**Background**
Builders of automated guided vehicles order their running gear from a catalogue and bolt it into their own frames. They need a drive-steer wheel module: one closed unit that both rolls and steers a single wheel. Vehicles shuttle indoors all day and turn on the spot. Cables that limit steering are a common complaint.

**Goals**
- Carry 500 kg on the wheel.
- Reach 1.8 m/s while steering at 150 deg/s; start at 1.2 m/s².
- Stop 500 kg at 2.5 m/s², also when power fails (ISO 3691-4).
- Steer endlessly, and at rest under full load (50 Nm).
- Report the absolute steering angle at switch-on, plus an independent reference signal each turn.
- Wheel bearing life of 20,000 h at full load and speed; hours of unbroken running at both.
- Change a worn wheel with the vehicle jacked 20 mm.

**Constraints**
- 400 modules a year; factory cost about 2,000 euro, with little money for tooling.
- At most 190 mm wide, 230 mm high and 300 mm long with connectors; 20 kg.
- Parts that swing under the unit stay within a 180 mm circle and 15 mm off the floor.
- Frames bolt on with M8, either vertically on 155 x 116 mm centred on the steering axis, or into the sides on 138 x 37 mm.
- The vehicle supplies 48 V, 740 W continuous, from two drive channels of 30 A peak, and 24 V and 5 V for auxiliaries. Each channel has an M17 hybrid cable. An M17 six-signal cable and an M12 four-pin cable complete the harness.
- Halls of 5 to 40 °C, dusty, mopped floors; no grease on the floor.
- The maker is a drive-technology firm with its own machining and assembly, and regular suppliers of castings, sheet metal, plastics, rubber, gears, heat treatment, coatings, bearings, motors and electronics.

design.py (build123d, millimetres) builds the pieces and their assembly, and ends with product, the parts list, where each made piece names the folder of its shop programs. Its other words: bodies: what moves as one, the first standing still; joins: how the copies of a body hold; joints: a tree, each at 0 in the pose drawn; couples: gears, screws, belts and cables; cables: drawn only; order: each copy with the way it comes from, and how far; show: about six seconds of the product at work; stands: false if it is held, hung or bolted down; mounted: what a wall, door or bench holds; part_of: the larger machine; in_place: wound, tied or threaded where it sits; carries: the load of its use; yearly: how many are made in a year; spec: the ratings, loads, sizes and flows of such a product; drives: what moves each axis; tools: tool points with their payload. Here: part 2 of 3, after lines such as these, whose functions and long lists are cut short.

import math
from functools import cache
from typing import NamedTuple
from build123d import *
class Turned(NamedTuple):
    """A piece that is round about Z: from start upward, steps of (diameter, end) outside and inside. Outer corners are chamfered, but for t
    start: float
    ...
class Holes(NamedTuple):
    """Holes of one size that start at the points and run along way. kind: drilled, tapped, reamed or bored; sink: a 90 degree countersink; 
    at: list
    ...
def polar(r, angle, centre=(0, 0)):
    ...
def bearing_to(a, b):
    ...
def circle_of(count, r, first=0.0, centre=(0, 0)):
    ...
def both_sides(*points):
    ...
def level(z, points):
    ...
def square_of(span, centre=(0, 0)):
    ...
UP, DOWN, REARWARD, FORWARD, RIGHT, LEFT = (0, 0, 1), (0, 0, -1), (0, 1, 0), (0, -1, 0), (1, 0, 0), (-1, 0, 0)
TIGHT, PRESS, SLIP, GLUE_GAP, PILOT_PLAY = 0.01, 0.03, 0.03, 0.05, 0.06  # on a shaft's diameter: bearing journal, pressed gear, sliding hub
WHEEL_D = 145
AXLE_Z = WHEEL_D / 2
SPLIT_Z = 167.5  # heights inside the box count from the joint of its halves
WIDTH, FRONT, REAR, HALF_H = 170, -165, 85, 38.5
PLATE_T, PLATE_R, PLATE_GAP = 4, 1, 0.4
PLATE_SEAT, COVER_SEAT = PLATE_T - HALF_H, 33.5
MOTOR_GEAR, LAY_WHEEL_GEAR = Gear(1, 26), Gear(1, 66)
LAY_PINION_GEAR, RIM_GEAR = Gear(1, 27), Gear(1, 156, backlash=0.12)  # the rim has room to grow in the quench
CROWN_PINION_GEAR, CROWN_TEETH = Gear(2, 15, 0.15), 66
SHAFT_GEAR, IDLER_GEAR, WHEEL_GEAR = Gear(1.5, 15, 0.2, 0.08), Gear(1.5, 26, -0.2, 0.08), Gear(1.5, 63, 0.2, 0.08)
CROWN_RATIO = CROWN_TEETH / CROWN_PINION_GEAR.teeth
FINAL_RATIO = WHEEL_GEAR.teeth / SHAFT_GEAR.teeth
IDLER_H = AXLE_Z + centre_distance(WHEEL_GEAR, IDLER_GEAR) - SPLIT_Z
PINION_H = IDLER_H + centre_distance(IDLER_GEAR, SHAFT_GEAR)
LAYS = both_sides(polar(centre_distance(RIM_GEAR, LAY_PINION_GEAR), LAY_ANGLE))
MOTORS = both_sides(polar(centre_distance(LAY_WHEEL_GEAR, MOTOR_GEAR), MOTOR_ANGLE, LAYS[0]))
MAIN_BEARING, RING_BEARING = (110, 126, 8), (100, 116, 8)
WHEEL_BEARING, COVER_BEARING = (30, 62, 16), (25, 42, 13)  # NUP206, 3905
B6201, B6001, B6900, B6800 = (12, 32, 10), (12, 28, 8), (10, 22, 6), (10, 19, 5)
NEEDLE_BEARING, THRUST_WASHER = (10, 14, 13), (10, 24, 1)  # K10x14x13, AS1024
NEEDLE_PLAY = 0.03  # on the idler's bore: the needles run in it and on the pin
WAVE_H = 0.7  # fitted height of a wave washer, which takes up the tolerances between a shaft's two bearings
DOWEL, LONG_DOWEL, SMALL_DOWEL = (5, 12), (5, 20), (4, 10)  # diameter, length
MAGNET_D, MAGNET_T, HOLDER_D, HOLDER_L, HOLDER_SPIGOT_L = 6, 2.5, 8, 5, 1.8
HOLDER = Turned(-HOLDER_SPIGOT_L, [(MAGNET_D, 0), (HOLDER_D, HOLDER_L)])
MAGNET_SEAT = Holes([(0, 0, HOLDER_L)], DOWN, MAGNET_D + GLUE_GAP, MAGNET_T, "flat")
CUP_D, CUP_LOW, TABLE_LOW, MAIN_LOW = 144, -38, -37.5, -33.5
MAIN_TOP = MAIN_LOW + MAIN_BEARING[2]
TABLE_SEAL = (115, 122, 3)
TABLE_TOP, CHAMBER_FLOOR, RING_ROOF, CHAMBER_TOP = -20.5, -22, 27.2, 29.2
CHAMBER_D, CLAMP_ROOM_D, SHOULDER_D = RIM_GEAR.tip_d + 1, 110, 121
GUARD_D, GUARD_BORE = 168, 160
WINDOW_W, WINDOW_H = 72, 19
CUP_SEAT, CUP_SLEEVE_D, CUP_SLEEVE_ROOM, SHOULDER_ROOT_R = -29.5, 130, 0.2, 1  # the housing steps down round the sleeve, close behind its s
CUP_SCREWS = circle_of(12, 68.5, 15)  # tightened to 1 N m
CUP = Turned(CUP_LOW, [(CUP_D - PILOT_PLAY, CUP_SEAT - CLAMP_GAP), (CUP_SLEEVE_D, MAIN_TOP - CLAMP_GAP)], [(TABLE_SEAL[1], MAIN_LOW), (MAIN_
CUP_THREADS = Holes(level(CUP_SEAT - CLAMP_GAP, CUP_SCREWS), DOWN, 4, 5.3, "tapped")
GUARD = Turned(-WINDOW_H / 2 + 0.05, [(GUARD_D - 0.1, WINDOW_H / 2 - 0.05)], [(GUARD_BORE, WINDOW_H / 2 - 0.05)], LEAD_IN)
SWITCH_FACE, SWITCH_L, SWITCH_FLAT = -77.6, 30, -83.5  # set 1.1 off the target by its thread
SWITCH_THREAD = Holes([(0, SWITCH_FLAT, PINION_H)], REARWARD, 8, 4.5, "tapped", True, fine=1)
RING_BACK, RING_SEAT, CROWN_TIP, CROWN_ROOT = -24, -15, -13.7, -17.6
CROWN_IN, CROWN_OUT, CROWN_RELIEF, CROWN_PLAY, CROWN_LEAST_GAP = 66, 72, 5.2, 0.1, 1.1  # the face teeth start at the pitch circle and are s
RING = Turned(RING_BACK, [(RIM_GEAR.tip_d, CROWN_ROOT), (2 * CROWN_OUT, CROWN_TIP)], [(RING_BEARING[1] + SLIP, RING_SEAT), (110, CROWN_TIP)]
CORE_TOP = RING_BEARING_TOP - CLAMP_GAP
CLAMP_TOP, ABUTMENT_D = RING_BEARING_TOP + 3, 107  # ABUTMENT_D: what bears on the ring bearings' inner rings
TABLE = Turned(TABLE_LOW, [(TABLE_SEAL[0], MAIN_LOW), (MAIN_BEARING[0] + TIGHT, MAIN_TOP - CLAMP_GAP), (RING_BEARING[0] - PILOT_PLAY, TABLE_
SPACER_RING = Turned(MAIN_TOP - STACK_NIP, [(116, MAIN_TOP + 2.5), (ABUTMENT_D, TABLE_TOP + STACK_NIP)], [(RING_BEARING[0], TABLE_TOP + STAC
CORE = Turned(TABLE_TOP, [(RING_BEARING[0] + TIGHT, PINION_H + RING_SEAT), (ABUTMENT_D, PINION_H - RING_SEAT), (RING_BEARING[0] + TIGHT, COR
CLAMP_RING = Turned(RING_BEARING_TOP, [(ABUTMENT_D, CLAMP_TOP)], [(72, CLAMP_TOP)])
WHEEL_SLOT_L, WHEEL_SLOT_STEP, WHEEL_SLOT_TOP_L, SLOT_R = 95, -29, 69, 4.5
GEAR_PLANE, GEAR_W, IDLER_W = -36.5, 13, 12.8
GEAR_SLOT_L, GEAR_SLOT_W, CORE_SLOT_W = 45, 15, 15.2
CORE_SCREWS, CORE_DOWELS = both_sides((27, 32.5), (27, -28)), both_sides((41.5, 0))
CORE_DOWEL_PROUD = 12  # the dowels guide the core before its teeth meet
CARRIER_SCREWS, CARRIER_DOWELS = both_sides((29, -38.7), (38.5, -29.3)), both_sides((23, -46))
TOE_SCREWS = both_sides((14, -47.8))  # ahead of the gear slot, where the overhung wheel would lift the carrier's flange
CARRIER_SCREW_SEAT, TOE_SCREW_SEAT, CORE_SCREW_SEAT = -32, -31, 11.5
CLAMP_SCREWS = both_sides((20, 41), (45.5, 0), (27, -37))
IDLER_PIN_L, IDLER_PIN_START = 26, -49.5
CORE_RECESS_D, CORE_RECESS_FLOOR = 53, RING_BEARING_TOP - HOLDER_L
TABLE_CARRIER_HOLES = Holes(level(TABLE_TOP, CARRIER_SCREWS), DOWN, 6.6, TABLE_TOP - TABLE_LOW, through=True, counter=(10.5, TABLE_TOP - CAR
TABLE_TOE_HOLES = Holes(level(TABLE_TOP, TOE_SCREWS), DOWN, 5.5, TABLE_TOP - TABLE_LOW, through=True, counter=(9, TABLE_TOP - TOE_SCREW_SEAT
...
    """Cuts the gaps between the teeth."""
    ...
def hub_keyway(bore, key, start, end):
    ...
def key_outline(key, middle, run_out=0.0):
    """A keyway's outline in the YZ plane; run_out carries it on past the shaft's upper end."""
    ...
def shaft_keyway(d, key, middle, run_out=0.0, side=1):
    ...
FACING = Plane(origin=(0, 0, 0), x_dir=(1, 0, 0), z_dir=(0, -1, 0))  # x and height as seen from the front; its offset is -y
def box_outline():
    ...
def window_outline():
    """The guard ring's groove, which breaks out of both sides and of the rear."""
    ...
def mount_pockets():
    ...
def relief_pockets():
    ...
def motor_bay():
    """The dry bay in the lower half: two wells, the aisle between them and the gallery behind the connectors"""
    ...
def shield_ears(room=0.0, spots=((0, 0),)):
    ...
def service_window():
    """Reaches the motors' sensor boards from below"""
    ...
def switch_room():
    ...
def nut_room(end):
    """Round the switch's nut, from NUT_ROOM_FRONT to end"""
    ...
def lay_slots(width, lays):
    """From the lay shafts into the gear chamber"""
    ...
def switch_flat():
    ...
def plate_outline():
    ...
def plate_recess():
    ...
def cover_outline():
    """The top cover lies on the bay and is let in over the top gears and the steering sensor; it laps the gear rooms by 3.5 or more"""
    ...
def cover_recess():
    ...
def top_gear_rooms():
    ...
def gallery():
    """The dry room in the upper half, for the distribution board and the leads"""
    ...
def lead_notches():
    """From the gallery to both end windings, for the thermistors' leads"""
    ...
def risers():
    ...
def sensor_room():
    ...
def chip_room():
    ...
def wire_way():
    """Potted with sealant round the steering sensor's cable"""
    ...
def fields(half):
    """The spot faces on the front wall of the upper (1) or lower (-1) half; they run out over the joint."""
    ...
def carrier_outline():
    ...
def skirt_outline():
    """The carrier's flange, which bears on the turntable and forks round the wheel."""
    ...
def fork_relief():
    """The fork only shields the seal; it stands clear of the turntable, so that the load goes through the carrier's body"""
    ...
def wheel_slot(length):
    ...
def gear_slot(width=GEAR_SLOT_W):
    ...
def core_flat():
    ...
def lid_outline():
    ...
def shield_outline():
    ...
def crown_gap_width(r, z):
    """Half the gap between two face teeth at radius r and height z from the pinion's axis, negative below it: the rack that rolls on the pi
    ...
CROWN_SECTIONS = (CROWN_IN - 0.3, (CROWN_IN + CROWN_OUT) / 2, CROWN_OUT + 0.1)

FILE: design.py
# ================================================================ made pieces
def make_lower_housing():
    with BuildPart() as housing:
        layer(box_outline(), -HALF_H, 0)
        # gear chamber
        pocket(window_outline(), 0, -WINDOW_H / 2)
        pocket(discs(CHAMBER_D), 0, CHAMBER_FLOOR)
        pocket(discs(SHOULDER_D), CHAMBER_FLOOR, MAIN_TOP)
        pocket(lay_slots(LAY_SLOT_W, LAYS), 0, CHAMBER_FLOOR)
        pocket(lay_slots(LAY_PINION_GEAR.tip_d + GEAR_ROOM, LAYS[:1]), LAY_UNDERCUT_TOP, CHAMBER_FLOOR)
        pocket(discs(NOTCH_D, JOINT_NOTCHES), 0, -NOTCH_H)
        # motor bay
        pocket(motor_bay(), 0, BAY_FLOOR)
        pocket(discs(WELL_D, MOTORS), BAY_FLOOR, WELL_FLOOR)
        pocket(discs(SHIELD_ROOM_D, MOTORS), 0, -SHIELD_T - 0.5)
        pocket(shield_ears(EAR_ROOM, MOTORS), 0, EAR_ROOM_FLOOR)
        pocket(switch_room(), 0, PINION_H - SWITCH_ROOM)
        pocket(nut_room(-GUARD_BORE / 2 + 4), 0, -WINDOW_H / 2)
        pocket(nut_room(SWITCH_FLAT + 0.2), 0, -NUT_ROOM_H)
        pocket(service_window(), BAY_FLOOR, PLATE_SEAT)
        drill(LOWER_CUP_HOLES, LOWER_LAY_SEATS, LOWER_ANVIL_HOLES, LOWER_SCREW_THREADS, LOWER_DOWEL_HOLES, LOWER_MOUNT_HOLES)
        # underside
        pocket(discs(CUP_D), -HALF_H, CUP_SEAT)
        sleeve_room = CUP_SLEEVE_D / 2 + CUP_SLEEVE_ROOM
        revolve(Plane.XZ * rounded([(0, CUP_SEAT), (sleeve_room, CUP_SEAT), (sleeve_room, MAIN_TOP, SHOULDER_ROOT_R), (0, MAIN_TOP)]), Axis.Z, mode=Mode.SUBTRACT)
        pocket(plate_recess(), -HALF_H, PLATE_SEAT)
        pocket(mount_pockets(), -HALF_H, MOUNT_LOW)
        pocket(relief_pockets(), -HALF_H, RELIEF_FLOOR)
        pocket(discs(NOTCH_D, PRY_NOTCHES[:2]), PLATE_SEAT, PLATE_SEAT + NOTCH_H)
        drill(LOWER_PLATE_THREADS, LOWER_LOCATING_HOLES, LOWER_FRONT_SCREW_HOLE)
        # front and sides
        pocket(fields(-1), -FRONT, -FIELD_FACE, FACING)
        drill(LOWER_WIRE_HOLES, LOWER_FLANGE_THREADS, side_threads(1, -1), side_threads(-1, -1))
    return housing.part


def make_upper_housing():
    with BuildPart() as housing:
        layer(box_outline(), 0, HALF_H)
        # gear chamber, with the boss of the steering sensor
        pocket(window_outline(), 0, WINDOW_H / 2)
        pocket(discs(CHAMBER_D), 0, SENSOR_BOSS_LOW)
        pocket(annulus(CHAMBER_D, SENSOR_BOSS_D), SENSOR_BOSS_LOW, RING_ROOF)
        pocket(annulus(CLAMP_ROOM_D, SENSOR_BOSS_D), RING_ROOF, CHAMBER_TOP)
        pocket(discs(POST_ROOM_D), SENSOR_BOSS_LOW, POST_ROOM_TOP)
        pocket(switch_room(), 0, SWITCH_ROOF)
        pocket(nut_room(-GUARD_BORE / 2 + 4), 0, WINDOW_H / 2)
        pocket(nut_room(SWITCH_FLAT + 0.2), 0, NUT_ROOM_H)
        # motor seats
        pocket(annulus(STATOR_D, MOTOR_BOSS_D, MOTORS), MOTOR_BEARING_LOW, STACK_TOP)
        pocket(annulus(WINDING_ROOM_D, MOTOR_BOSS_D, MOTORS), STACK_TOP, WINDING_ROOM_TOP)
        drill(UPPER_STATOR_SEATS, UPPER_MOTOR_SEATS, UPPER_LAY_SEATS, UPPER_SHIELD_THREADS, UPPER_DOWEL_HOLES, UPPER_MOUNT_HOLES, UPPER_FRONT_THREAD)
        pocket(dowel_slot(UPPER_DOWEL_HOLES), 0, UPPER_DOWEL_HOLES.depth)
        # top
        pocket(cover_recess(), HALF_H, COVER_SEAT)
        pocket(top_gear_rooms(), COVER_SEAT, DECK)
        pocket(discs(LAY_PINION_GEAR.tip_d + GEAR_ROOM, LAYS), DECK, LAY_ROOM_FLOOR)
        pocket(gallery(), COVER_SEAT, GALLERY_FLOOR)
        pocket(lead_notches(), COVER_SEAT, STACK_TOP)
        pocket(risers(), GALLERY_FLOOR, 0)
        pocket(sensor_room(), COVER_SEAT, STEER_SENSOR_H)
        pocket(chip_room(), STEER_SENSOR_H, SENSOR_FLOOR)
        pocket(wire_way(), COVER_SEAT, WIRE_WAY_FLOOR)
        pocket(mount_pockets(), HALF_H, MOUNT_HIGH)
        pocket(discs(NOTCH_D, PRY_NOTCHES), COVER_SEAT, COVER_SEAT - NOTCH_H)
        drill(UPPER_SEAL_SEATS, UPPER_SHAFT_PASSAGES, UPPER_REAR_SCREW_HOLES, UPPER_BAY_SCREW_HOLES, UPPER_COVER_THREADS, UPPER_ROOF_THREADS, UPPER_SENSOR_THREADS, UPPER_BOARD_THREADS)
        # front and sides
        pocket(fields(1), -FRONT, -FIELD_FACE, FACING)
        drill(UPPER_WIRE_HOLE, UPPER_FLANGE_THREADS, side_threads(1, 1), side_threads(-1, 1))
    return housing.part


def make_bottom_plate():
    with BuildPart() as plate:
        layer(plate_outline(), 0, PLATE_T)
        drill(PLATE_HOLES)
    return plate.part


def make_top_cover():
    with BuildPart() as cover:
        layer(cover_outline(), 0, PLATE_T)
        drill(COVER_HOLES)
    return cover.part


def make_guard_ring():
    """Shuts the windows and carries the proximity switch."""
    with BuildPart() as ring:
        turn(GUARD)
        pocket(switch_flat(), -SWITCH_FLAT, GUARD_D / 2, FACING)
        drill(SWITCH_THREAD)
    return ring.part


def make_bearing_cup():
    with BuildPart() as cup:
        turn(CUP)
        drill(CUP_THREADS)
    return cup.part


def make_turntable():
    with BuildPart() as table:
        turn(TABLE)
        pocket(wheel_slot(WHEEL_SLOT_L), TABLE_LOW, WHEEL_SLOT_STEP)
        pocket(wheel_slot(WHEEL_SLOT_TOP_L), WHEEL_SLOT_STEP, TABLE_TOP)
        pocket(gear_slot(), TABLE_LOW, TABLE_TOP)
        drill(TABLE_CARRIER_HOLES, TABLE_TOE_HOLES, TABLE_CORE_THREADS, TABLE_CORE_DOWELS, TABLE_CARRIER_DOWELS, TABLE_PIN_HOLE)
        pocket(dowel_slot(TABLE_CARRIER_DOWELS), TABLE_LOW, TABLE_LOW + TABLE_CARRIER_DOWELS.depth)
    return table.part


def make_gear_core():
    with BuildPart() as core:
        turn(CORE)
        pocket(gear_slot(CORE_SLOT_W), TABLE_TOP, CORE_TOP)
        pocket(discs(CORE_RECESS_D), CORE_TOP, CORE_RECESS_FLOOR)
        pocket(core_flat(), -CORE_FLAT, CORE_REAR, FACING)
        drill(CORE_SCREW_HOLES, CORE_DOWEL_HOLES, CORE_CLAMP_THREADS, CORE_HOLDER_SEAT, CORE_INNER_BORE, CORE_PASSAGE, CORE_OUTER_BORE, CORE_MOUTH)
        pocket(dowel_slot(CORE_DOWEL_HOLES), TABLE_TOP, TABLE_TOP + CORE_DOWEL_HOLES.depth)
        pocket(discs(CORE_CLIP_GROOVE[0], [(0, PINION_H)]), -CORE_CLIP_GROOVE[1], -CORE_CLIP_GROOVE[2], FACING)
    return core.part


def make_clamp_ring():
    with BuildPart() as ring:
        turn(CLAMP_RING)
        drill(CLAMP_HOLES)
    return ring.part


def make_crown_ring():
    """Spur teeth on the rim, face teeth on top; a gap between two face teeth lies along +X."""
    with BuildPart() as ring:
        turn(RING)
        groove(2 * (CROWN_IN - CROWN_RELIEF), CROWN_ROOT, CROWN_TIP, 2 * CROWN_IN)
        sections = [[(r, side * crown_gap_width(r, z), z) for side, z in ((1, CROWN_ROOT), (1, CROWN_TIP + 0.1), (-1, CROWN_TIP + 0.1), (-1, CROWN_ROOT))] for r in CROWN_SECTIONS]
        gap = Solid.make_loft([Wire.make_polygon(points) for points in sections], ruled=True)
        add([Rot(0, 0, 360 * k / CROWN_TEETH) * gap for k in range(CROWN_TEETH)], mode=Mode.SUBTRACT)
        hob(RIM_GEAR, RING_BACK, CROWN_ROOT)
    return ring.part


def make_pinion_shaft():
    with BuildPart() as shaft:
        turn(PINION_SHAFT)
        groove(*PINION_SHAFT_GROOVE, 13)
        hob(SHAFT_GEAR, GEAR_PLANE - GEAR_W / 2, GEAR_PLANE + GEAR_W / 2)
        shaft_keyway(B6001[0], PINION_KEY, PINION_KEY_AT)
        drill(PINION_SHAFT_THREAD)
    return shaft.part


def keyed_gear(blank, gear, bore, key, start, end):
    with BuildPart() as wheel:
        turn(blank)
        hub_keyway(bore, key, blank.start, blank.outside[-1][1])
        hob(gear, start, end)
    return wheel.part


def pressed_gear(blank, gear, start, end):
    with BuildPart() as wheel:
        turn(blank)
        hob(gear, start, end)
    return wheel.part


def make_crown_pinion():
    return keyed_gear(CROWN_PINION, CROWN_PINION_GEAR, B6001[0], PINION_KEY, PINION_OUT, PINION_IN)


def make_wheel_gear():
    return keyed_gear(WHEEL_GEAR_BLANK, WHEEL_GEAR, COVER_BEARING[0], AXLE_KEY, GEAR_PLANE - GEAR_W / 2, GEAR_PLANE + GEAR_W / 2)


def make_lay_pinion():
    return pressed_gear(LAY_PINION, LAY_PINION_GEAR, 0, LAY_PINION_W)


def make_lay_wheel():
    return pressed_gear(LAY_WHEEL, LAY_WHEEL_GEAR, TOP_GEAR_LOW, TOP_GEAR_TOP)


def make_idler():
    return pressed_gear(IDLER, IDLER_GEAR, -IDLER_W / 2, IDLER_W / 2)


def make_motor_pinion():
    return pressed_gear(MOTOR_PINION, MOTOR_GEAR, MOTOR_PINION.outside[0][1], TOP_GEAR_TOP)


def plain(piece):
    with BuildPart() as ring:
        turn(piece)
    return ring.part


def make_spacer_ring():
    return plain(SPACER_RING)


def make_pinion_collar():
    return plain(PINION_COLLAR)


def make_lay_collar():
    return plain(LAY_COLLAR)


def make_axle_spacer():
    return plain(AXLE_SPACER)


def make_lay_hub():
    with BuildPart() as hub:
        turn(LAY_HUB)
        pocket(oblong(LAY_HUB_KEYWAYS, LAY_KEY[0]), LAY_HUB.start, TOP_GEAR_TOP)
    return hub.part


def make_switch_target():
    """Clamps the crown pinion, and passes the proximity switch once in each turn of the carrier."""
    with BuildPart() as target:
        turn(TARGET)
        drill(TARGET_HOLE)
    return target.part


def make_lay_shaft():
    with BuildPart() as shaft:
        turn(LAY_SHAFT)
        groove(*LAY_SHAFT_GROOVE, 11)
        for side in (1, -1):
            shaft_keyway(B6900[0], LAY_KEY, LAY_KEY_AT, LAY_KEY_RUN_OUT, side)
    return shaft.part


def brake_flat():
    return oblong(4, 12, spots=[(BRAKE_FLAT + 2, 0)])


def make_motor_shaft():
    with BuildPart() as shaft:
        turn(MOTOR_SHAFT)
        pocket(brake_flat(), MOTOR_SHAFT.start, BRAKE_FLAT_END)
        drill(MOTOR_HOLDER_SEAT)
    return shaft.part

def make_magnet_holder():
    """Keeps a magnet off the steel, which would short its field."""
    with BuildPart() as holder:
        turn(HOLDER)
        drill(MAGNET_SEAT)
    return holder.part


def make_motor_shield():
    with BuildPart() as shield:
        turn(SHIELD)
        layer(shield_outline(), SHIELD.start, STACK_LOW, mode=Mode.INTERSECT)
        pocket(annulus(WINDING_ROOM_D, MOTOR_BOSS_D), 0, SHIELD_FLOOR)
        drill(SHIELD_HOLES)
    return shield.part


def make_carrier():
    with BuildPart() as carrier:
        layer(carrier_outline(), -CARRIER_BACK, -CARRIER_FACE, FACING)
        layer(discs(SPIGOT_D), -SPIGOT_END, -CARRIER_BACK, FACING)
        layer(skirt_outline(), CARRIER_TOP, FLANGE_TOP)
        pocket(fork_relief(), FLANGE_TOP, FLANGE_TOP - FORK_RELIEF)
        drill(CARRIER_GEAR_CASE, CARRIER_SEAT, CARRIER_SEAL_SEAT, CARRIER_SEAL_MOUTH, CARRIER_LID_THREADS)
        pocket(discs(CIRCLIP_GROOVE[0]), -CIRCLIP_GROOVE[1], -CIRCLIP_GROOVE[2], FACING)
        pocket(gear_slot(), FLANGE_TOP, GEAR_SLOT_END)
        drill(CARRIER_TOP_THREADS, CARRIER_CASE_THREADS, CARRIER_TOE_THREADS, CARRIER_DOWEL_HOLES, CARRIER_SIDE_HOLE, CARRIER_BOTTOM_HOLES)
    return carrier.part


def make_carrier_cover():
    with BuildPart() as lid:
        turn(LID)
        fillet(lid.edges().filter_by(GeomType.CIRCLE).filter_by(lambda e: abs(e.radius - BOSS_D / 2) < 0.01), BOSS_R)
        groove(*O_RING_GROOVE, GEAR_CASE_D + 1)
        layer(lid_outline(), BOSS_TOP, LID_PILOT_END, mode=Mode.INTERSECT)
        drill(LID_HOLES, LID_PLUG_THREAD)
    return lid.part


def make_axle():
    with BuildPart() as axle:
        turn(AXLE)
        groove(*AXLE_THREAD_RELIEF, COVER_BEARING[0] + 1)
        shaft_keyway(COVER_BEARING[0], AXLE_KEY, AXLE_KEY_AT)
        drill(AXLE_FLANGE_THREADS)
    return axle.part


def make_wheel_hub():
    with BuildPart() as hub:
        turn(HUB)
        drill(HUB_HOLES)
    return hub.part


def make_tread():
    with BuildPart() as tread:
        revolve(Plane.XZ * rounded([(HUB_D / 2, -HUB_W / 2), (WHEEL_D / 2, -TREAD_W / 2, TREAD_R), (WHEEL_D / 2, TREAD_W / 2, TREAD_R), (HUB_D / 2, HUB_W / 2)]), Axis.Z)
        turn(HUB, Mode.SUBTRACT)
    return tread.part


def board(length, width, r, holes):
    with BuildPart() as bare:
        layer(oblong(length, width, r), 0, BOARD_T)
        pocket(discs(BOARD_HOLE_D, holes), 0, BOARD_T)
    return bare.part


def make_sensor_board():
    """The angle sensor sits under its middle, the socket on top opens toward -Y."""
    return board(SENSOR_L, SENSOR_W, SENSOR_R, SENSOR_HOLES)


def make_distribution_board():
    return board(HUB_BOARD_L, HUB_BOARD_W, HUB_BOARD_R, HUB_BOARD_HOLES)


# ================================================================ bought pieces
CAP_HEADS = {2.5: (4.5, 2), 3: (5.5, 2.5), 5: (8.5, 4), 6: (10, 5), 8: (13, 6)}  # ISO 4762: head, key
SUNK_HEADS = {4: (8.96, 2.5), 5: (11.2, 3)}  # ISO 10642: head, key


def hexagon(across):
    with BuildSketch() as outline:
        RegularPolygon(across / 2, 6, major_radius=False)
    return outline.sketch


def cap_screw(d, length):
    head, key = CAP_HEADS[d]
    with BuildPart() as screw:
        revolve(half_section(chamfered([(0, -length, 0), (d / 2, -length, d / 10), (d / 2, 0, 0), (head / 2, 0, 0), (head / 2, d, d / 10), (0, d, 0)])), Axis.Z)
        pocket(hexagon(key), d, 0.45 * d)
    return screw.part


def sunk_screw(d, length):
    head, key = SUNK_HEADS[d]
    with BuildPart() as screw:
        revolve(half_section(chamfered([(0, -length, 0), (d / 2, -length, d / 10), (d / 2, (d - head) / 2, 0), (head / 2, 0, 0), (0, 0, 0)])), Axis.Z)
        pocket(hexagon(key), 0, -0.44 * d)
    return screw.part


def pin(d, length, edge=0.5):
    return plain(Turned(0, [(d, length)], chamfer=edge))


def sleeve(bore, outside, width, edge=0.0):
    return plain(Turned(0, [(outside, width)], [(bore, width)], edge))


def raceway(bore, outside, width, gap=0.0):
    land = bore + (0.46 if bore > 50 else 0.32) * (outside - bore) + 6 * gap
    return [(land, width / 3 - gap), (land + 2, 2 * width / 3 + gap), (land, width)]


def inner_ring(bore, outside, width):
    return plain(Turned(0, raceway(bore, outside, width), [(bore, width)]))


def outer_ring(bore, outside, width):
    return plain(Turned(0, [(outside, width)], raceway(bore, outside, width, 0.1)))


def wave_washer(size):
    return sleeve(size[1] - 4, size[1] - 0.3, WAVE_H)


def lip_seal(bore, outside, width):
    """Its lip points along +Z, toward the grease, and is drawn free: the shaft widens it by an eighth of the section."""
    r, rim, depth = bore / 2, outside / 2, (outside - bore) / 2
    lip = r - depth / 8
    with BuildPart() as seal:
        revolve(half_section([(r + 0.15 * depth, 0), (rim, 0), (rim, width), (rim - 0.25 * depth, width), (rim - 0.25 * depth, 0.35 * width), (r + 0.4 * depth, 0.35 * width),
                              (r + 0.3 * depth, 0.9 * width), (lip, 0.8 * width), (lip, 0.65 * width)]), Axis.Z)
    return seal.part


def parallel_key(key, form="A"):
    """It lies on the keyway's floor at x = 0, along Z. Form AB is square at its upper end, where it bears over its full length."""
    with BuildPart() as feather:
        layer(key_outline(key, 0), 0, key[1], Plane.YZ)
        if form == "AB":
            layer(oblong(key[0], key[2] / 2, spots=[(0, key[2] / 4)]), 0, key[1], Plane.YZ)
    return feather.part


def e_clip(d, outside, thickness):
    with BuildPart() as clip:
        layer(annulus(outside, d), 0, thickness)
        pocket(oblong(outside, 0.84 * d, spots=[(outside / 2, 0)]), 0, thickness)
    return clip.part


def bore_clip(outside, d, thickness):
    with BuildPart() as clip:
        layer(annulus(outside, d), 0, thickness)
        pocket(oblong(outside / 2, outside / 5, spots=[(outside / 2, 0)]), 0, thickness)
    return clip.part


def make_lay_clip():
    with BuildPart() as clip:
        layer(Pos(-0.4, 0) * discs(12.4) + oblong(3.4, 6, 1, [(6.2, 0)]), 0, 1)
        pocket(discs(LAY_SHAFT_GROOVE[0]) + oblong(8, 0.8, spots=[(5, 0)]) + discs(1.2, [(6.4, 1.7), (6.4, -1.7)]), 0, 1)
    return clip.part


def make_o_ring():
    with BuildPart() as ring:
        Torus(sum(O_RING) / 2, O_RING[1] / 2)
    return ring.part


def make_locknut():
    with BuildPart() as nut:
        turn(Turned(0, [(38, 5.5), (30, 7)], [(25, 7)]))
        pocket(oblong(4, 5, spots=both_sides((19, 0))), 0, 7)
        pocket(oblong(5, 4, spots=[(0, 19), (0, -19)]), 0, 7)
    return nut.part


def make_switch_nut():
    with BuildPart() as nut:
        layer(hexagon(13), 0, 4)
        pocket(discs(8), 0, 4)
    return nut.part


def make_screw_plug():
    with BuildPart() as plug:
        turn(Turned(-7, [(8, 0), (13, 1), (12, 4.5)], chamfer=0.5))
        pocket(hexagon(4), 4.5, 0.5)
    return plug.part


def make_stator():
    """A laminated stack of twelve teeth between its two end windings."""
    with BuildPart() as stator:
        turn(Turned(STACK_LOW - WINDING_H, [(WINDING_D, STACK_LOW), (STATOR_D - GLUE_GAP, STACK_TOP), (WINDING_D, STACK_TOP + WINDING_H)],
                    [(STATOR_BORE + 3, STACK_LOW), (STATOR_BORE, STACK_TOP), (STATOR_BORE + 3, STACK_TOP + WINDING_H)]))
        with BuildSketch() as slots:
            with PolarLocations(STATOR_BORE / 2, 12):
                Rectangle(2.4, 1.6)
        pocket(slots.sketch, STACK_LOW, STACK_TOP)
    return stator.part


def make_brake():
    """The permanent magnet holds the armature on the pole face until the coil cancels its field. The sensor board is screwed to its back."""
    pole_face = ARMATURE_TOP - ARMATURE_T - AIR_GAP
    with BuildPart() as brake:
        layer(discs(BRAKE_D), BRAKE_LOW, BRAKE_TOP)
        layer(shield_ears(), BRAKE_TOP - BRAKE_EAR_T, BRAKE_TOP)
        pocket(discs(BRAKE_PILOT_D), pole_face, BRAKE_TOP)
        pocket(discs(15), BRAKE_LOW, pole_face)
        drill(SHIELD_HOLES._replace(at=level(BRAKE_TOP, EAR_HOLES), depth=BRAKE_EAR_T), Holes(level(BRAKE_LOW, SENSOR_HOLES), UP, 2.5, BRAKE_THREAD_L, "tapped"))
    return brake.part


def make_brake_disc():
    """The armature with its hub, which is bonded on the shaft's flat at the air gap."""
    with BuildPart() as disc:
        turn(Turned(ARMATURE_TOP - ARMATURE_HUB_L, [(14, ARMATURE_TOP - ARMATURE_T), (ARMATURE_D, ARMATURE_TOP)], chamfer=0.2))
        with BuildSketch() as bore:
            Circle(B6800[0] / 2 - 0.01)
            add(oblong(4, 12, spots=[(BRAKE_FLAT + 2.02, 0)]), mode=Mode.SUBTRACT)
        pocket(bore.sketch, BRAKE_LOW, BRAKE_TOP)
    return disc.part


def make_connector_base():
    """Connectors are drawn from the middle of the face that lies on the wall."""
    with BuildPart() as base:
        layer(oblong(FLANGE_W, FLANGE_W, 2.8), 0, FLANGE_T, FACING)
        layer(discs(17), FLANGE_T, -BARREL_Y - BARREL_D / 2, FACING)
        pocket(discs(2.7, square_of(FLANGE_SPAN)), 0, FLANGE_T, FACING)
        pocket(discs(BASE_BORE), 0, FLANGE_T + 2, FACING)
    return base.part


def barrel_mouths(heights):
    """The coupling sleeves with their bayonet ramps, and the hollows for the inserts."""
    spots = [(BARREL_Y, z) for z in heights]
    layer(discs(BARREL_D - 3, spots), SLEEVE_START - 1, SLEEVE_START + 1, Plane.YZ)
    layer(discs(SLEEVE_D + 1.2, spots), SLEEVE_START + 1, SLEEVE_START + 4, Plane.YZ)
    layer(discs(SLEEVE_D, spots), SLEEVE_START + 4, MOUTH, Plane.YZ)
    pocket(discs(SLEEVE_D - 1.6, spots), SLEEVE_START + 2, MOUTH, Plane.YZ)
    for z in heights:
        pocket(rounded([(MOUTH - 8, z - 3), (MOUTH, z + 4), (MOUTH, z - 3)]), -BARREL_Y + SLEEVE_D / 2 - 0.5, -BARREL_Y + SLEEVE_D / 2, FACING)


def head_screw(x):
    """The countersunk screw that holds a connector's back."""
    face = -BARREL_Y + BARREL_D / 2
    pocket(annulus(7.2, 6.4, [(x, 0)]), face - 0.6, face, FACING)
    pocket(Pos(x, 0) * hexagon(2.2), face - 1.6, face, FACING)


def shell_marks(half_height, strip, strip_end, strip_depth, dimples):
    """The seams beside the cover strip, the parting seams along both flanks, and the round dimples on the face."""
    face, back = -BARREL_Y + BARREL_D / 2, -12
    pocket(oblong(strip_end - back, SEAM, spots=[((back + strip_end) / 2, side * strip / 2) for side in (1, -1)]), face - strip_depth, face, FACING)
    for side in (1, -1):
        pocket(oblong(SLEEVE_START - back, SEAM, spots=[((back + SLEEVE_START) / 2, BARREL_Y)]), side * half_height, side * (half_height - SEAM))
    pocket(discs(DIMPLE_D, dimples), face - SEAM, face, FACING)


def make_twin_connector():
    half, near, far = TWIN_PITCH / 2 + BARREL_D / 2, -BARREL_Y - BARREL_D / 2, -BARREL_Y + BARREL_D / 2
    with BuildPart() as head:
        layer(rounded([(-10, -half, 17), (SLEEVE_START, -half), (SLEEVE_START, half), (-10, half, 17)]), near, far, FACING)
        fillet(head.edges().filter_by(Axis.Y, reverse=True).filter_by(lambda e: e.center().X < SLEEVE_START - 1), 6.5)
        with BuildSketch() as waist:
            Rectangle(BARREL_D + 2, TWIN_PITCH)
            add(oblong(BARREL_D, BARREL_D, 6.5, [(0, TWIN_PITCH / 2), (0, -TWIN_PITCH / 2)]), mode=Mode.SUBTRACT)
            Rectangle(6, TWIN_PITCH, mode=Mode.SUBTRACT)
        pocket(Pos(BARREL_Y, 0) * waist.sketch, TWIN_WEB_END, SLEEVE_START, Plane.YZ)
        barrel_mouths([TWIN_PITCH / 2, -TWIN_PITCH / 2])
        head_screw(16)
        shell_marks(half, 11.6, TWIN_WEB_END, 3, [(DIMPLE_X, side * TWIN_PITCH / 2) for side in (1, -1)])
    return head.part


def make_single_connector():
    with BuildPart() as head:
        layer(rounded([(-9, -BARREL_D / 2, 8), (SLEEVE_START, -BARREL_D / 2), (SLEEVE_START, BARREL_D / 2), (-9, BARREL_D / 2, 8)]), -BARREL_Y - BARREL_D / 2, -BARREL_Y + BARREL_D / 2, FACING)
        fillet(head.edges().filter_by(Axis.Y, reverse=True).filter_by(lambda e: e.center().X < SLEEVE_START - 1), 5)
        barrel_mouths([0])
        head_screw(-0.5)
        shell_marks(BARREL_D / 2, 7.8, SLEEVE_START - 1, 1.5, [(6.5, 0), (DIMPLE_X, 0)])
    return head.part


def insert(d, length, pins):
    """A keyed insulator along Z from its back; pins: the places for each diameter."""
    with BuildPart() as body:
        layer(discs(d), 0, length)
        pocket(discs(d - 1.4), length - 5, length)
        layer(oblong(1.6, 1.4, spots=[(0, d / 2 - 1.2)]), length - 5, length)
        for pin_d, spots in pins.items():
            layer(discs(pin_d, spots), length - 5, length - 1)
    return body.part


def make_m12_plug():
    """M12 x 1, A-coded, four pins."""
    with BuildPart() as plug:
        layer(oblong(M12_FLANGE_W, M12_FLANGE_W, 1.5), 0, M12_FLANGE_T, FACING)
        layer(discs(13.5), M12_FLANGE_T, 6, FACING)
        layer(discs(12), 6, 11.5, FACING)
        pocket(discs(9.6), 0, 11.5, FACING)
        pocket(discs(2.7, square_of(M12_SPAN)), 0, M12_FLANGE_T, FACING)
    return plug.part


def make_label():
    with BuildPart() as label:
        layer(rounded([(*spot, 1) for spot in circle_of(3, LABEL_R)]), 0, LABEL_T)
    return label.part


# ================================================================ places
def mesh(driver, phase, toward, follower):
    """The angle at which follower meshes with driver, which stands at phase and sees it in the direction toward."""
    return toward + 180 + 180 / follower.teeth - (phase - toward) * driver.teeth / follower.teeth


def box(x=0.0, y=0.0, h=0.0, angle=0.0):
    return Pos(x, y, SPLIT_Z + h) * Rot(0, 0, angle)


def lying(z, y=0.0, angle=0.0):
    """On an axis along +Y at height z; the piece's +X points down."""
    return Plane((0, y, z), x_dir=DOWN, z_dir=REARWARD).location * Rot(0, 0, angle)


FLIP, OUTWARD = Rot(0, 180, 0), Rot(90, 0, 0)
PINION_Z, IDLER_Z = SPLIT_Z + PINION_H, SPLIT_Z + IDLER_H
IDLER_PHASE = mesh(SHAFT_GEAR, 0, 0, IDLER_GEAR)
AXLE_PHASE = mesh(IDLER_GEAR, IDLER_PHASE, 0, WHEEL_GEAR)
RING_PHASES = [-90, -90 + 180 / CROWN_TEETH]  # lower, upper: the crown pinion has a tooth below and a gap above
LAY_PHASES = [mesh(RIM_GEAR, phase, bearing_to((0, 0), lay), LAY_PINION_GEAR) for phase, lay in zip(RING_PHASES, LAYS)]
MOTOR_PHASES = [mesh(LAY_WHEEL_GEAR, phase, bearing_to(lay, motor), MOTOR_GEAR) for phase, lay, motor in zip(LAY_PHASES, LAYS, MOTORS)]
RING_AT = [box(h=PINION_H, angle=RING_PHASES[0]), box(h=PINION_H, angle=RING_PHASES[1]) * Rot(180, 0, 0)]
LAY_AT = [box(*lay, angle=phase) for lay, phase in zip(LAYS, LAY_PHASES)]
ROTOR_AT = [box(*motor, angle=phase) for motor, phase in zip(MOTORS, MOTOR_PHASES)]
MOTOR_AT = [box(*motor) for motor in MOTORS]
HOLDER_AT = [*(shaft * Pos(0, 0, MOTOR_SHAFT.start) * FLIP for shaft in ROTOR_AT), box(h=CORE_RECESS_FLOOR)]
AXLE_AT = lying(AXLE_Z, angle=AXLE_PHASE)
MOTOR_SENSOR_H = BRAKE_LOW - SENSOR_SPACER_L
HUB_BOARD_H = GALLERY_FLOOR + BOARD_SPACER_L


def up(z):
    return Pos(0, 0, z)


def keyed(d, key, middle):
    return Pos(d / 2 - KEYWAYS[key[0]][0], 0, middle)


def on_wall(spot, out=0.0):
    return box(spot[0], FIELD_FACE - out, spot[1])


def in_mouth(spot, rise=0.0):
    return on_wall(spot) * Pos(SLEEVE_START + 2, BARREL_Y, rise) * Rot(0, 90, 0)


if __name__ == "__main__":
    crown_ring, lay_shaft, lay_pinion, lay_hub, lay_collar, lay_wheel = make_crown_ring(), make_lay_shaft(), make_lay_pinion(), make_lay_hub(), make_lay_collar(), make_lay_wheel()
    motor_shaft, motor_pinion, motor_shield, sensor_board = make_motor_shaft(), make_motor_pinion(), make_motor_shield(), make_sensor_board()
    stator, rotor, brake, brake_disc, connector_base = make_stator(), sleeve(ROTOR_BORE, ROTOR_D, STACK_TOP - STACK_LOW, 0.3), make_brake(), make_brake_disc(), make_connector_base()
    inner_ring, outer_ring, parallel_key, cap_screw, sunk_screw, pin, sleeve, e_clip = map(cache, (inner_ring, outer_ring, parallel_key, cap_screw, sunk_screw, pin, sleeve, e_clip))
    insert_size = SLEEVE_D - 1.6, MOUTH - SLEEVE_START - 2.3
    hybrid_insert = insert(*insert_size, {2: circle_of(3, 2.3, 90), 0.6: circle_of(10, 5.2)})
    lay_clip, magnet_holder, wave_washer = make_lay_clip(), make_magnet_holder(), cache(wave_washer)
    lay_bearings = [lay * up(h) for lay in LAY_AT for h in (LAY_LOW, LAY_HIGH)]
    board_spots = [box(x + dx, y, MOTOR_SENSOR_H) for x, y in MOTORS for dx, _ in SENSOR_HOLES]
    hub_spots = [box(x, HUB_BOARD_Y + y, GALLERY_FLOOR) for x, y in HUB_BOARD_HOLES]
    assembly = Compound(children=[
        box() * make_lower_housing(),  # Lower housing-1
        box() * make_upper_housing(),  # Upper housing-1
        box(h=-HALF_H) * make_bottom_plate(),  # Bottom plate-1
        box(h=COVER_SEAT) * make_top_cover(),  # Top cover-1
        box() * make_guard_ring(),  # Guard ring-1
        box(*LABEL_AT, -HALF_H - LABEL_T) * make_label(),  # Warning label-1
        *[box(*spot, -HALF_H) * FLIP * sunk_screw(4, 10) for spot in PLATE_SCREWS],  # Plate screw
        *[box(*spot, COVER_SEAT + PLATE_T) * sunk_screw(4, 10) for spot in COVER_SCREWS + ROOF_SCREWS],  # Top screw
        *[box(*spot, h) * cap_screw(5, 40) for spot, h in zip(HOUSING_SCREWS, [HOUSING_SCREW_SEAT] * 2 + [BAY_SCREW_SEAT] * 2)],  # Housing screw
        box(*FRONT_SCREW, FRONT_SCREW_SEAT) * FLIP * cap_screw(5, 40),  # Front screw-1
        *[box(*spot, -DOWEL[1] / 2) * pin(*DOWEL) for spot in HOUSING_DOWELS],  # Housing dowel
        # steering joint
        box() * make_bearing_cup(),  # Bearing cup-1
        *[box(*spot, CHAMBER_FLOOR) * sunk_screw(4, 12) for spot in CUP_SCREWS],  # Cup screw
        box(h=TABLE_LOW + 0.5) * lip_seal(*TABLE_SEAL),  # Turntable seal-1
        box(h=MAIN_LOW) * outer_ring(*MAIN_BEARING),  # Main bearing outer ring-1
        box(h=MAIN_LOW) * inner_ring(*MAIN_BEARING),  # Main bearing inner ring-1
        box() * make_turntable(),  # Turntable-1
        box() * make_spacer_ring(),  # Spacer ring-1
        box() * make_gear_core(),  # Gear core-1
        *[box(*spot, CORE_SCREW_SEAT) * cap_screw(6, 40) for spot in CORE_SCREWS],  # Core screw
        *[box(*spot, TABLE_TOP + CORE_DOWEL_PROUD - LONG_DOWEL[1]) * pin(*LONG_DOWEL) for spot in CORE_DOWELS],  # Core dowel
        box() * make_clamp_ring(),  # Clamp ring-1
        *[box(*spot, CLAMP_TOP) * sunk_screw(4, 10) for spot in CLAMP_SCREWS],  # Clamp screw
        # differential
        *[ring * crown_ring for ring in RING_AT],  # Crown ring
        *[ring * up(RING_SEAT - RING_BEARING[2]) * outer_ring(*RING_BEARING) for ring in RING_AT],  # Ring bearing outer ring
        *[ring * up(RING_SEAT - RING_BEARING[2]) * inner_ring(*RING_BEARING) for ring in RING_AT],  # Ring bearing inner ring
        lying(PINION_Z) * make_pinion_shaft(),  # Pinion shaft-1
        lying(PINION_Z) * make_crown_pinion(),  # Crown pinion-1
        lying(PINION_Z, PINION_HUB_END) * make_pinion_collar(),  # Pinion collar-1
        lying(PINION_Z) * keyed(B6001[0], PINION_KEY, PINION_KEY_AT) * parallel_key(PINION_KEY),  # Pinion key-1
        lying(PINION_Z, PINION_OUT) * make_switch_target(),  # Switch target-1
        lying(PINION_Z, PINION_OUT - TARGET_T) * FLIP * sunk_screw(5, 12),  # Target screw-1
        lying(PINION_Z, OUTER_SEAT - B6001[2]) * outer_ring(*B6001),  # Pinion bearing outer ring-1
        lying(PINION_Z, OUTER_SEAT - B6001[2]) * inner_ring(*B6001),  # Pinion bearing inner ring-1
        lying(PINION_Z, INNER_SEAT) * outer_ring(*B6201),  # Tail bearing outer ring-1
        lying(PINION_Z, INNER_SEAT) * inner_ring(*B6201),  # Tail bearing inner ring-1
        lying(PINION_Z, SHAFT_CLIP_AT) * e_clip(9, 18.5, 1.1),  # Pinion clip-1
        lying(PINION_Z, SHAFT_CLIP_AT) * bore_clip(CORE_CLIP_GROOVE[0], 27.5, 1.2),  # Core clip-1
        # final drive and wheel
        lying(IDLER_Z, GEAR_PLANE, IDLER_PHASE) * make_idler(),  # Idler-1
        lying(IDLER_Z, GEAR_PLANE - IDLER_W / 2) * sleeve(NEEDLE_BEARING[0] + NEEDLE_PLAY, NEEDLE_BEARING[1] + NEEDLE_PLAY, IDLER_W, 0.3),  # Needle bearing-1
        *[lying(IDLER_Z, y) * sleeve(THRUST_WASHER[0] + 0.1, *THRUST_WASHER[1:]) for y in (GEAR_PLANE - GEAR_SLOT_W / 2, GEAR_PLANE + GEAR_SLOT_W / 2 - THRUST_WASHER[2])],  # Thrust washer
        lying(IDLER_Z, IDLER_PIN_START) * pin(NEEDLE_BEARING[0] + TIGHT, IDLER_PIN_L, 1),  # Idler pin-1
        Pos(0, 0, AXLE_Z) * make_carrier(),  # Carrier-1
        *[box(*spot, CARRIER_SCREW_SEAT) * cap_screw(6, 20) for spot in CARRIER_SCREWS],  # Carrier screw
        *[box(*spot, TOE_SCREW_SEAT) * cap_screw(5, 12) for spot in TOE_SCREWS],  # Toe screw
        *[box(*spot, TABLE_LOW - SMALL_DOWEL[1] / 2) * pin(*SMALL_DOWEL) for spot in CARRIER_DOWELS],  # Carrier dowel
        lying(AXLE_Z) * make_carrier_cover(),  # Carrier cover-1
        lying(AXLE_Z, (O_RING_GROOVE[1] + O_RING_GROOVE[2]) / 2) * make_o_ring(),  # Cover seal-1
        *[lying(AXLE_Z) * Pos(spot) * FLIP * cap_screw(5, 12) for spot in LID_HOLES.at],  # Cover screw
        lying(AXLE_Z) * Pos(LID_PLUG_THREAD.at[0]) * FLIP * make_screw_plug(),  # Screw plug-1
        AXLE_AT * make_axle(),  # Axle-1
        AXLE_AT * make_wheel_gear(),  # Wheel gear-1
        AXLE_AT * keyed(COVER_BEARING[0], AXLE_KEY, AXLE_KEY_AT) * parallel_key(AXLE_KEY),  # Axle key-1
        AXLE_AT * make_axle_spacer(),  # Axle spacer-1
        AXLE_AT * up(OUTER_BEARING_AT - 7) * make_locknut(),  # Locknut-1
        AXLE_AT * up(AXLE_BEARING_AT) * outer_ring(*WHEEL_BEARING),  # Wheel bearing outer ring-1
        AXLE_AT * up(AXLE_BEARING_AT) * inner_ring(*WHEEL_BEARING),  # Wheel bearing inner ring-1
        AXLE_AT * up(OUTER_BEARING_AT) * outer_ring(*COVER_BEARING),  # Cover bearing outer ring-1
        AXLE_AT * up(OUTER_BEARING_AT) * inner_ring(*COVER_BEARING),  # Cover bearing inner ring-1
        lying(AXLE_Z, AXLE_BEARING_AT - CIRCLIP[1]) * bore_clip(CIRCLIP[0], 55, CIRCLIP[1]),  # Circlip-1
        lying(AXLE_Z, SPIGOT_END - 0.8) * FLIP * lip_seal(*AXLE_SEAL),  # Axle seal-1
        AXLE_AT * make_wheel_hub(),  # Wheel hub-1
        AXLE_AT * make_tread(),  # Tread-1
        *[AXLE_AT * Pos(spot) * cap_screw(8, 16) for spot in HUB_HOLES.at],  # Wheel screw
        # lay shafts: the right one drives the lower ring, the left one the upper
        *[lay * lay_shaft for lay in LAY_AT],  # Lay shaft
        *[lay * up(h) * lay_pinion for lay, h in zip(LAY_AT, LAY_LEVELS)],  # Lay pinion
        *[lay * lay_hub for lay in LAY_AT],  # Lay hub
        *[lay * up(LAY_HIGH + B6900[2]) * lay_collar for lay in LAY_AT],  # Lay collar
        *[place * outer_ring(*B6900) for place in lay_bearings],  # Lay bearing outer ring
        *[place * inner_ring(*B6900) for place in lay_bearings],  # Lay bearing inner ring
        *[lay * up(LAY_LOW - WAVE_H) * wave_washer(B6900) for lay in LAY_AT],  # Lay wave washer
        *[lay * Rot(0, 0, angle) * keyed(B6900[0], LAY_KEY, LAY_KEY_AT) * parallel_key(LAY_KEY, "AB") for lay in LAY_AT for angle in (0, 180)],  # Long key
        *[lay * lay_wheel for lay in LAY_AT],  # Lay wheel
        *[lay * up(LAY_CLIP_AT) * lay_clip for lay in LAY_AT],  # Lay clip
        # motors
        *[motor * stator for motor in MOTOR_AT],  # Stator
        *[shaft * up(STACK_LOW) * rotor for shaft in ROTOR_AT],  # Rotor
        *[shaft * motor_shaft for shaft in ROTOR_AT],  # Motor shaft
        *[shaft * motor_pinion for shaft in ROTOR_AT],  # Motor pinion
        *[motor * up(MOTOR_BEARING_LOW) * outer_ring(*B6900) for motor in MOTOR_AT],  # Motor bearing outer ring
        *[motor * up(MOTOR_BEARING_LOW) * inner_ring(*B6900) for motor in MOTOR_AT],  # Motor bearing inner ring
        *[motor * up(SHIELD_BEARING_LOW) * outer_ring(*B6800) for motor in MOTOR_AT],  # Shield bearing outer ring
        *[motor * up(SHIELD_BEARING_LOW) * inner_ring(*B6800) for motor in MOTOR_AT],  # Shield bearing inner ring
        *[motor * up(SHIELD_BEARING_LOW - WAVE_H) * wave_washer(B6800) for motor in MOTOR_AT],  # Motor wave washer

        *[motor * up(DECK - MOTOR_SEAL[2]) * lip_seal(*MOTOR_SEAL) for motor in MOTOR_AT],  # Motor seal
        *[motor * motor_shield for motor in MOTOR_AT],  # Motor shield
        *[box(*spot, BRAKE_TOP - BRAKE_EAR_T) * FLIP * cap_screw(3, 16) for spot in SHIELD_SCREWS],  # Shield screw
        *[motor * brake for motor in MOTOR_AT],  # Brake
        *[shaft * brake_disc for shaft in ROTOR_AT],  # Brake disc
        # sensors and boards: right motor, left motor, steering
        *[place * magnet_holder for place in HOLDER_AT],  # Magnet holder
        *[place * up(HOLDER_L - MAGNET_T) * pin(MAGNET_D, MAGNET_T, 0.2) for place in HOLDER_AT],  # Magnet
        *[place * sensor_board for place in (*(motor * up(MOTOR_SENSOR_H) * FLIP for motor in MOTOR_AT), box(h=STEER_SENSOR_H))],  # Sensor board
        box(0, HUB_BOARD_Y, HUB_BOARD_H) * make_distribution_board(),  # Distribution board-1
        *[spot * sleeve(BOARD_HOLE_D, 5, BOARD_SPACER_L) for spot in hub_spots],  # Board spacer
        *[spot * up(BOARD_SPACER_L + BOARD_T) * cap_screw(2.5, 10) for spot in hub_spots],  # Board screw
        *[spot * sleeve(BOARD_HOLE_D, 5, SENSOR_SPACER_L) for spot in board_spots],  # Sensor spacer
        *[place * cap_screw(2.5, 6) for place in [spot * up(-BOARD_T) * FLIP for spot in board_spots] + [box(*spot, STEER_SENSOR_H + BOARD_T) for spot in SENSOR_HOLES]],  # Sensor screw
        lying(PINION_Z, SWITCH_FACE - SWITCH_L) * pin(8, SWITCH_L),  # Proximity switch-1
        lying(PINION_Z, SWITCH_FLAT - 4) * make_switch_nut(),  # Switch nut-1
        # connectors
        on_wall(TWIN_AT) * connector_base,  # Twin base-1
        on_wall(SINGLE_AT) * connector_base,  # Single base-1
        on_wall(TWIN_AT) * make_twin_connector(),  # Twin connector-1
        on_wall(SINGLE_AT) * make_single_connector(),  # Single connector-1
        in_mouth(TWIN_AT, TWIN_PITCH / 2) * hybrid_insert,  # Red hybrid insert-1
        in_mouth(TWIN_AT, -TWIN_PITCH / 2) * hybrid_insert,  # Hybrid insert-1
        in_mouth(SINGLE_AT) * insert(*insert_size, {1: circle_of(6, 4)}),  # Feedback insert-1
        on_wall(M12_AT) * make_m12_plug(),  # M12 plug-1
        on_wall(M12_AT, 3) * OUTWARD * insert(9.6, 8, {1: square_of(3.5)}),  # M12 insert-1
        *[on_wall(spot, t) * OUTWARD * cap_screw(2.5, 8) for at, span, t in ((TWIN_AT, FLANGE_SPAN, FLANGE_T), (SINGLE_AT, FLANGE_SPAN, FLANGE_T), (M12_AT, M12_SPAN, M12_FLANGE_T)) for spot in square_of(span, at)],  # Flange screw
    ])


# ================================================================ product
def made(name, material, finish):
    return {name: {"folder": name.lower().replace(" ", "_"), "material": material, "finish": finish}}


def bought(name, sold_as, finish="steel", **more):
    return {name: {"bought": sold_as, "finish": finish, **more}}


def screws(finish, **sizes):
    return {f"{name} screw": {"bought": size, "finish": finish} for name, size in sizes.items()}


def bearing(name, sold_as, grams=0):
    weights = ({"grams": round(0.4 * grams)}, {"grams": round(0.6 * grams)}) if grams else ({}, {})
    return {ring: {"bought": sold_as, "finish": "steel", **({"material": "steel", **weight} if grams else {})} for ring, weight in zip((f"{name} inner ring", f"{name} outer ring"), weights)}


def thread(male, d, pitch, start, end):
    return {"male": male, "d": d, "pitch": pitch, "from": list(start), "to": list(end)}


def copies(name, *numbers):
    return [f"{name}-{n}" for n in numbers]


def every(name, count):
    return copies(name, *range(1, count + 1))


def rings(name, n=1):
    return [f"{name} inner ring-{n}", f"{name} outer ring-{n}"]


def put(names, way=UP, travel=60, **more):
    return {"put": [names] if isinstance(names, str) else names, "from": list(way), "travel": travel, **more}


def group(name, first, *steps):
    return {"group": name, "steps": [{"put": [first]}, *steps]}


def hinge(name, on, moves, at, axis):
    return {"name": name, "type": "hinge", "on": on, "moves": moves, "at": list(at), "axis": list(axis)}


def couple(follows, drive, ratio, *between):
    return {"follows": follows, "drive": drive, "ratio": ratio, "between": list(between)}


def cable(d, colour, *corners):
    """A lead inside the box through corners (x, y, height), which are rounded to 3.1 diameters."""
    points = [Vector(x, y, SPLIT_Z + h) for x, y, h in corners]
    ways = [(b - a).normalized() for a, b in zip(points, points[1:])]
    stations = [(points[0], ways[0])]
    for corner, before, after in zip(points[1:], ways, ways[1:]):
        lead = 3.1 * d * math.tan(math.radians(before.get_angle(after) / 2))
        stations += [(corner - before * lead, before), (corner + after * lead, after)]
    return {"d": d, "finish": f"{colour} rubber", "through": [["housing", [round(v, 2) for v in at], [round(v, 3) for v in way]] for at, way in [*stations, (points[-1], ways[-1])]]}


def from_socket(name, h):
    """Straight up from a socket of the distribution board."""
    x, y = SOCKETS[name]
    return (x, HUB_BOARD_Y + y, HUB_BOARD_H + BOARD_T + SOCKET_H), (x, HUB_BOARD_Y + y, h)


def on_winding(motor, angle):
    return (*polar(WINDING_D / 2, angle, motor), STACK_TOP + WINDING_H - 1.5)


def pose(roll, steer):
    """A ring turns with the carrier, and against or with it as the wheel rolls; its lay shaft follows the sum."""
    ring = roll * FINAL_RATIO / CROWN_RATIO
    lay = -RIM_GEAR.teeth / LAY_PINION_GEAR.teeth
    return {"roll": roll, "steer": steer, "right lay shaft": lay * (steer - ring), "left lay shaft": lay * (steer + ring)}


ALUMINIUM, GEAR_STEEL, SHAFT_STEEL, STEEL, TURNING_STEEL = "aluminium 6061-T6", "case-hardening steel 16MnCr5", "alloy steel 42CrMo4", "steel C45", "free-cutting steel 11SMnPb30"
SIDES = ((1, "right", "lower"), (2, "left", "upper"))  # copy, side, the ring that it drives
TWIN, SINGLE, M12 = "angled twin receptacle M17, two hybrid outlets of 3 x 30 A + 10 signals", "angled receptacle M17, 6 signals", "M12 flange plug, A-coded, 4 pins"
HYBRID = "contact insert M17, 3 power pins of 2 mm for 30 A and 2.5 mm2, 10 signal pins"
MOTOR = "frameless brushless motor 60 x 18, 48 V 370 W, 1 Nm rated at 3500 rpm, 3 Nm peak, 4000 rpm at most, with a 10k NTC thermistor in its winding"
PHASE_COLOURS, PHASE_D, CONTACTS, SENSOR_PLUG_H = ("brown", "black", "grey"), 2.6, FIELD_FACE - FLANGE_T, MOTOR_SENSOR_H - BOARD_T - 1.5
LEAD_TOP = COVER_SEAT - 1.7  # of the cables' middles, under the top cover
LEFT_PHASES = [(-38.6, 15.7, -71), (-36.1, 17.3, -65), (-33.8, 18.8, -58)]  # x and height at the connector; angle on the winding
RIGHT_PHASES = [(-33.2, 8.3, -158.7, 12.4, 19, 18, -102), (-31.9, 12.1, -156.7, 16.3, 14.5, 19.5, -115), (-35, 13.5, -157.6, 18.2, 14.5, 26.5, -125)]  # between these: y of the run along the gallery, its first height, its last x and height
BRAKE = "permanent-magnet brake 56 x 22, closed without current, opens at 24 V 13 W, 3.5 Nm holding, 3 Nm slipping"

product = {
    "name": "AGV drive-steer wheel module",
    "yearly": 400,
    "part_of": "automated guided vehicle",
    "stands": False,
    "mounted": ["Upper housing-1", "Lower housing-1"],
    "pieces": {
        **made("Lower housing", ALUMINIUM, "anodised aluminium"),
        **made("Upper housing", ALUMINIUM, "anodised aluminium"),
        **made("Bottom plate", ALUMINIUM, "anodised aluminium"),
        **made("Top cover", ALUMINIUM, "anodised aluminium"),
        **made("Guard ring", "structural steel S355", "blackened steel"),
        **made("Bearing cup", STEEL, "zinc steel"),
        **made("Turntable", SHAFT_STEEL, "zinc steel"),
        **made("Spacer ring", STEEL, "steel"),
        **made("Gear core", STEEL, "zinc steel"),
        **made("Clamp ring", STEEL, "steel"),
        **made("Crown ring", GEAR_STEEL, "steel"),
        **made("Pinion shaft", GEAR_STEEL, "steel"),
        **made("Crown pinion", GEAR_STEEL, "steel"),
        **made("Pinion collar", TURNING_STEEL, "steel"),
        **made("Switch target", TURNING_STEEL, "steel"),
        **made("Idler", GEAR_STEEL, "steel"),
        **made("Carrier", STEEL, "black paint"),
        **made("Carrier cover", "stainless steel 303", "stainless steel"),
        **made("Axle", SHAFT_STEEL, "blackened steel"),
        **made("Wheel gear", GEAR_STEEL, "steel"),
        **made("Axle spacer", TURNING_STEEL, "steel"),
        **made("Wheel hub", STEEL, "blackened steel"),
        **made("Tread", "TPU", "#e0662e rubber"),
        **made("Lay shaft", SHAFT_STEEL, "steel"),
        **made("Lay pinion", GEAR_STEEL, "steel"),
        **made("Lay hub", SHAFT_STEEL, "steel"),
        **made("Lay collar", TURNING_STEEL, "steel"),
        **made("Lay wheel", GEAR_STEEL, "steel"),
        **made("Motor shaft", SHAFT_STEEL, "steel"),
        **made("Motor pinion", GEAR_STEEL, "steel"),
        **made("Motor shield", ALUMINIUM, "aluminium"),
        **made("Magnet holder", ALUMINIUM, "aluminium"),
        **made("Sensor board", "FR4", "green plastic"),
        **made("Distribution board", "FR4", "green plastic"),
        **bought("Stator", MOTOR, "copper", material="steel", grams=270),
        **bought("Rotor", MOTOR, "nickel", material="steel", grams=62),
        **bought("Brake", BRAKE, "blackened steel", material="steel", grams=280, threads=[thread(False, 2.5, 0.45, (x, y, BRAKE_LOW), (x, y, BRAKE_LOW + BRAKE_THREAD_L)) for x, y in SENSOR_HOLES]),
        **bought("Brake disc", BRAKE, material="steel", grams=50),
        **bearing("Main bearing", "crossed roller bearing RA11008, 110 x 126 x 8, sealed", 150),
        **bearing("Ring bearing", "crossed roller bearing RAU10008, 100 x 116 x 8", 160),
        # At 500 kg the wheel bearing carries 6.3 kN and the cover bearing 1.4 kN: 38,000 and 25,000 hours at full speed.
        **bearing("Wheel bearing", "cylindrical roller bearing NUP206 E, 30 x 62 x 16, C 44 kN", 220),
        **bearing("Cover bearing", "double row angular contact ball bearing 3905, 25 x 42 x 13, C 10.5 kN", 60),
        **bearing("Pinion bearing", "BEARING 6001"),
        **bearing("Tail bearing", "BEARING 6201"),
        **bearing("Lay bearing", "BEARING 6900"),
        **bearing("Motor bearing", "sealed ball bearing 6900-2RS, 10 x 22 x 6, clearance C3", 10),
        **bearing("Shield bearing", "sealed ball bearing 6800-2RS, 10 x 19 x 5", 5),
        **bought("Needle bearing", "needle roller and cage assembly K10x14x13, 10 x 14 x 13 (-0.2), C0 8.4 kN", material="steel", grams=5),
        **bought("Thrust washer", "hardened thrust washer AS1024, 10 x 24 x 1", material="steel"),
        **bought("Idler pin", "hardened ground dowel pin ISO 8734, 10 x 26, m6, 60 HRC", material="steel"),
        **bought("Turntable seal", "lip seal, lathe-cut to order, 115 x 122 x 3, NBR", "black rubber", material="rubber NBR"),
        **bought("Axle seal", "radial shaft seal 40 x 52 x 5, NBR", "black rubber", material="rubber NBR"),
        **bought("Motor seal", "radial shaft seal G 14 x 20 x 3, NBR", "black rubber", material="rubber NBR"),
        **bought("Cover seal", "ORING 99x1.5", "black rubber"),
        **bought("Circlip", "circlip DIN 472, 62 x 2", "blackened steel", material="spring steel", flexible=True),
        **bought("Core clip", "circlip DIN 472, 32 x 1.2", "blackened steel", material="spring steel", flexible=True),
        **bought("Motor wave washer", "wave spring washer for a 19 mm bearing, 15 x 18.7, free height 1.5", material="spring steel", flexible=True),
        **bought("Lay wave washer", "wave spring washer for a 22 mm bearing, 18 x 21.7, free height 1.5", material="spring steel", flexible=True),
        **bought("Pinion clip", "DIN6799 9", "blackened steel"),
        **bought("Lay clip", "circlip DIN 471, 10 x 1", "blackened steel", material="spring steel", flexible=True),
        **bought("Locknut", "slotted locknut KM 5, M25 x 1.5", material="steel", threads=[thread(False, 25, 1.5, (0, 0, 0), (0, 0, 7))]),
        **bought("Pinion key", "parallel key DIN 6885 A, 4 x 4 x 14", material="steel"),
        **bought("Long key", "parallel key DIN 6885 AB, 3 x 3 x 14", material="steel"),
        **bought("Axle key", "parallel key DIN 6885 A, 8 x 7 x 28", material="steel"),
        **bought("Screw plug", "screw plug DIN 908 with sealing ring, M8 x 1", "zinc steel", material="steel", threads=[thread(True, 8, 1, (0, 0, 0), (0, 0, -7))]),
        **bought("Magnet", "MAGNET 6x2.5", "nickel"),
        **bought("Proximity switch", "inductive proximity switch M8 x 1 x 30, 24 V PNP, range 2 mm", "nickel", material="brass", grams=12, threads=[thread(True, 8, 1, (0, 0, 0), (0, 0, SWITCH_L))]),
        **bought("Switch nut", "ISO4035 M8x1", "nickel"),
        **bought("Twin base", TWIN, "chrome", material="zinc", grams=12),
        **bought("Single base", SINGLE, "chrome", material="zinc", grams=12),
        **bought("Twin connector", TWIN, "chrome", material="zinc", grams=75),
        **bought("Single connector", SINGLE, "chrome", material="zinc", grams=40),
        **bought("Feedback insert", "contact insert M17, 6 signal pins", "black plastic", material="PA6-GF30", grams=3),
        **bought("Hybrid insert", f"{HYBRID}, coding 1", "black plastic", material="PA6-GF30", grams=5),
        **bought("Red hybrid insert", f"{HYBRID}, coding 2", "#c0281e plastic", material="PA6-GF30", grams=5),
        **bought("M12 plug", M12, "chrome", material="brass", grams=14),
        **bought("M12 insert", M12, "black plastic", material="PA6-GF30", grams=1),
        **bought("Board spacer", "nylon spacer 5 x 2.7 x 3.5", "white plastic", material="PA6"),
        **bought("Sensor spacer", "nylon spacer 5 x 2.7 x 1", "white plastic", material="PA6"),
        **bought("Warning label", "self-adhesive warning triangle, 25 mm", "#e3c21a plastic", material="PET"),
        **bought("Housing dowel", "ISO2338 5x12"),
        **bought("Core dowel", "ISO2338 5x20"),
        **bought("Carrier dowel", "ISO2338 4x10"),
        # Class 12.9, countersunk ones 10.9: they carry the wheel's load, and the switch sees the target screw's head.
        **screws("blackened steel", Carrier="ISO4762 M6x20", Toe="ISO4762 M5x12", Core="ISO4762 M6x40", Cup="ISO10642 M4x12", Clamp="ISO10642 M4x10", Target="ISO10642 M5x12"),
